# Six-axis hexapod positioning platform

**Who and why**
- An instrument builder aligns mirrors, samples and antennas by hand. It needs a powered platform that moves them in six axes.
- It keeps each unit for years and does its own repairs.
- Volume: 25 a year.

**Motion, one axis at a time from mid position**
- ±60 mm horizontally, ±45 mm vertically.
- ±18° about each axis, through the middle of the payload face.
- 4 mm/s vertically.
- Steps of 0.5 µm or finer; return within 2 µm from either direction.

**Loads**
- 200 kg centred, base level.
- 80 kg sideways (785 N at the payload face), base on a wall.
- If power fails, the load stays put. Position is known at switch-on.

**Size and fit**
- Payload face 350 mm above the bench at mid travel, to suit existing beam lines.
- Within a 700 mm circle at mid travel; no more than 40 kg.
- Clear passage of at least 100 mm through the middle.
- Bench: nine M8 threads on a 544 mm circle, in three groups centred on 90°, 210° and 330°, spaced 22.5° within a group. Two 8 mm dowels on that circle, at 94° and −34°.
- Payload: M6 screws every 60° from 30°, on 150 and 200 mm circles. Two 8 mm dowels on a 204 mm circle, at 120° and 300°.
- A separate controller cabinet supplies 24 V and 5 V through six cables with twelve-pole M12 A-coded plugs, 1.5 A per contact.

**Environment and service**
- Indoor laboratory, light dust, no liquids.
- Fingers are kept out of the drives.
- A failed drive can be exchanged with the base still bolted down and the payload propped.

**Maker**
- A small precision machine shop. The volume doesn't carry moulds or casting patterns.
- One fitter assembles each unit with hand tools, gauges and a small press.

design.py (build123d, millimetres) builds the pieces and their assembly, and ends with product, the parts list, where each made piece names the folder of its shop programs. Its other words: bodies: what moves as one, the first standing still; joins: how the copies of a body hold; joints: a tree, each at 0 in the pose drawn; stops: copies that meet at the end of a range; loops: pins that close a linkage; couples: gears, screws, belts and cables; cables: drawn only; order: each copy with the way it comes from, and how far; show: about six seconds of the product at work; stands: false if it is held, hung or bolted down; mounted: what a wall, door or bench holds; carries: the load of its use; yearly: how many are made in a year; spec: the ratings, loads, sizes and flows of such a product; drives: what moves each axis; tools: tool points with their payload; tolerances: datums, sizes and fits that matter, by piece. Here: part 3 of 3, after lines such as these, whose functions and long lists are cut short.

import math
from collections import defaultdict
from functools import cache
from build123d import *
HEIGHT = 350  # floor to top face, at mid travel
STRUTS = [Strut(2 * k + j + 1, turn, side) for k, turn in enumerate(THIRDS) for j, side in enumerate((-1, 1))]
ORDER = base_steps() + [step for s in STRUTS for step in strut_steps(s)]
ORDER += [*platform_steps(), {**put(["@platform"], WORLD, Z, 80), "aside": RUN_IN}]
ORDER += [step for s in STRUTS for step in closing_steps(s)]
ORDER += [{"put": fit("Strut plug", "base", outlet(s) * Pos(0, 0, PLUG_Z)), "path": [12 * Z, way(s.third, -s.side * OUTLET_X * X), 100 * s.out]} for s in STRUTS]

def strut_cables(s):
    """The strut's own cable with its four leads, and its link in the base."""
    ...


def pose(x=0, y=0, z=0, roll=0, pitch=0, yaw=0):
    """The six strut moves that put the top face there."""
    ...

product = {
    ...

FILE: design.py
    # The controller is a cabinet of its own, with the mains, the fuses of all rails, the drivers, the emergency stop, the hold-to-run button and safe torque off.
    # Each strut has one shielded cable of twelve 0.14 mm2 cores, which ends in a keyed plug on the base. A link of the same cable
    # runs under the covers from that socket to the controller's, pin to pin. The contacts bear 1.5 A:
    #   24 V, 0.6 A a phase (0.85 A at the crest), from that strut's chopper driver: pins 1 to 4, the motor lead.
    #   24 V, 0.17 A, from that strut's brake output: pins 5 and 6, the brake lead. The stop circuit cuts both these rails, and the brake closes.
    #   5 V, 0.2 A, from the controller's sensor supply: pins 7 and 8, for the encoder and the limit board.
    #   Encoder data, one RS-485 pair: pins 9 and 10, the encoder lead, to that strut's absolute encoder input.
    #   Lower and upper limit, open drain, conducting while the way is clear: pins 11 and 12, the limit lead, to that strut's limit inputs.
    # The shield lies on the shells of plug and sockets and on the motor's case; the two earth screws take the straps to the bench and the cabinet.
    # Motor and brake give off 6 W while a strut moves, and nothing once it is braked. Each cable's bare cores and solder cups are not drawn
    "cables": [cable for s in STRUTS for cable in strut_cables(s)],
    "order": ORDER,
    "show": [{"move": pose(**where), "seconds": seconds} for where, seconds in (
        ({"z": 50}, 0.6), ({"z": -45}, 0.9), ({"x": 70}, 0.7), ({"y": 70}, 0.7), ({"roll": 18}, 0.7), ({"pitch": 18}, 0.7), ({"yaw": 20}, 0.7),
        ({"y": -50, "roll": -15}, 0.8), ({}, 0.6))],
    "stands": False,
    "mounted": ["Base ring-1"],
    "carries": [{"on": ["Top plate-1"], "newtons": 1960}],
    "spec": {"grams": 32000, "size": [None, None, HEIGHT], "volts": 24,
             "loads": [{"on": "Top plate-1", "newtons": 785, "way": [1, 0, 0], "at": [0, 0, HEIGHT]}]},  # 80 kg, when it is mounted on a wall
}
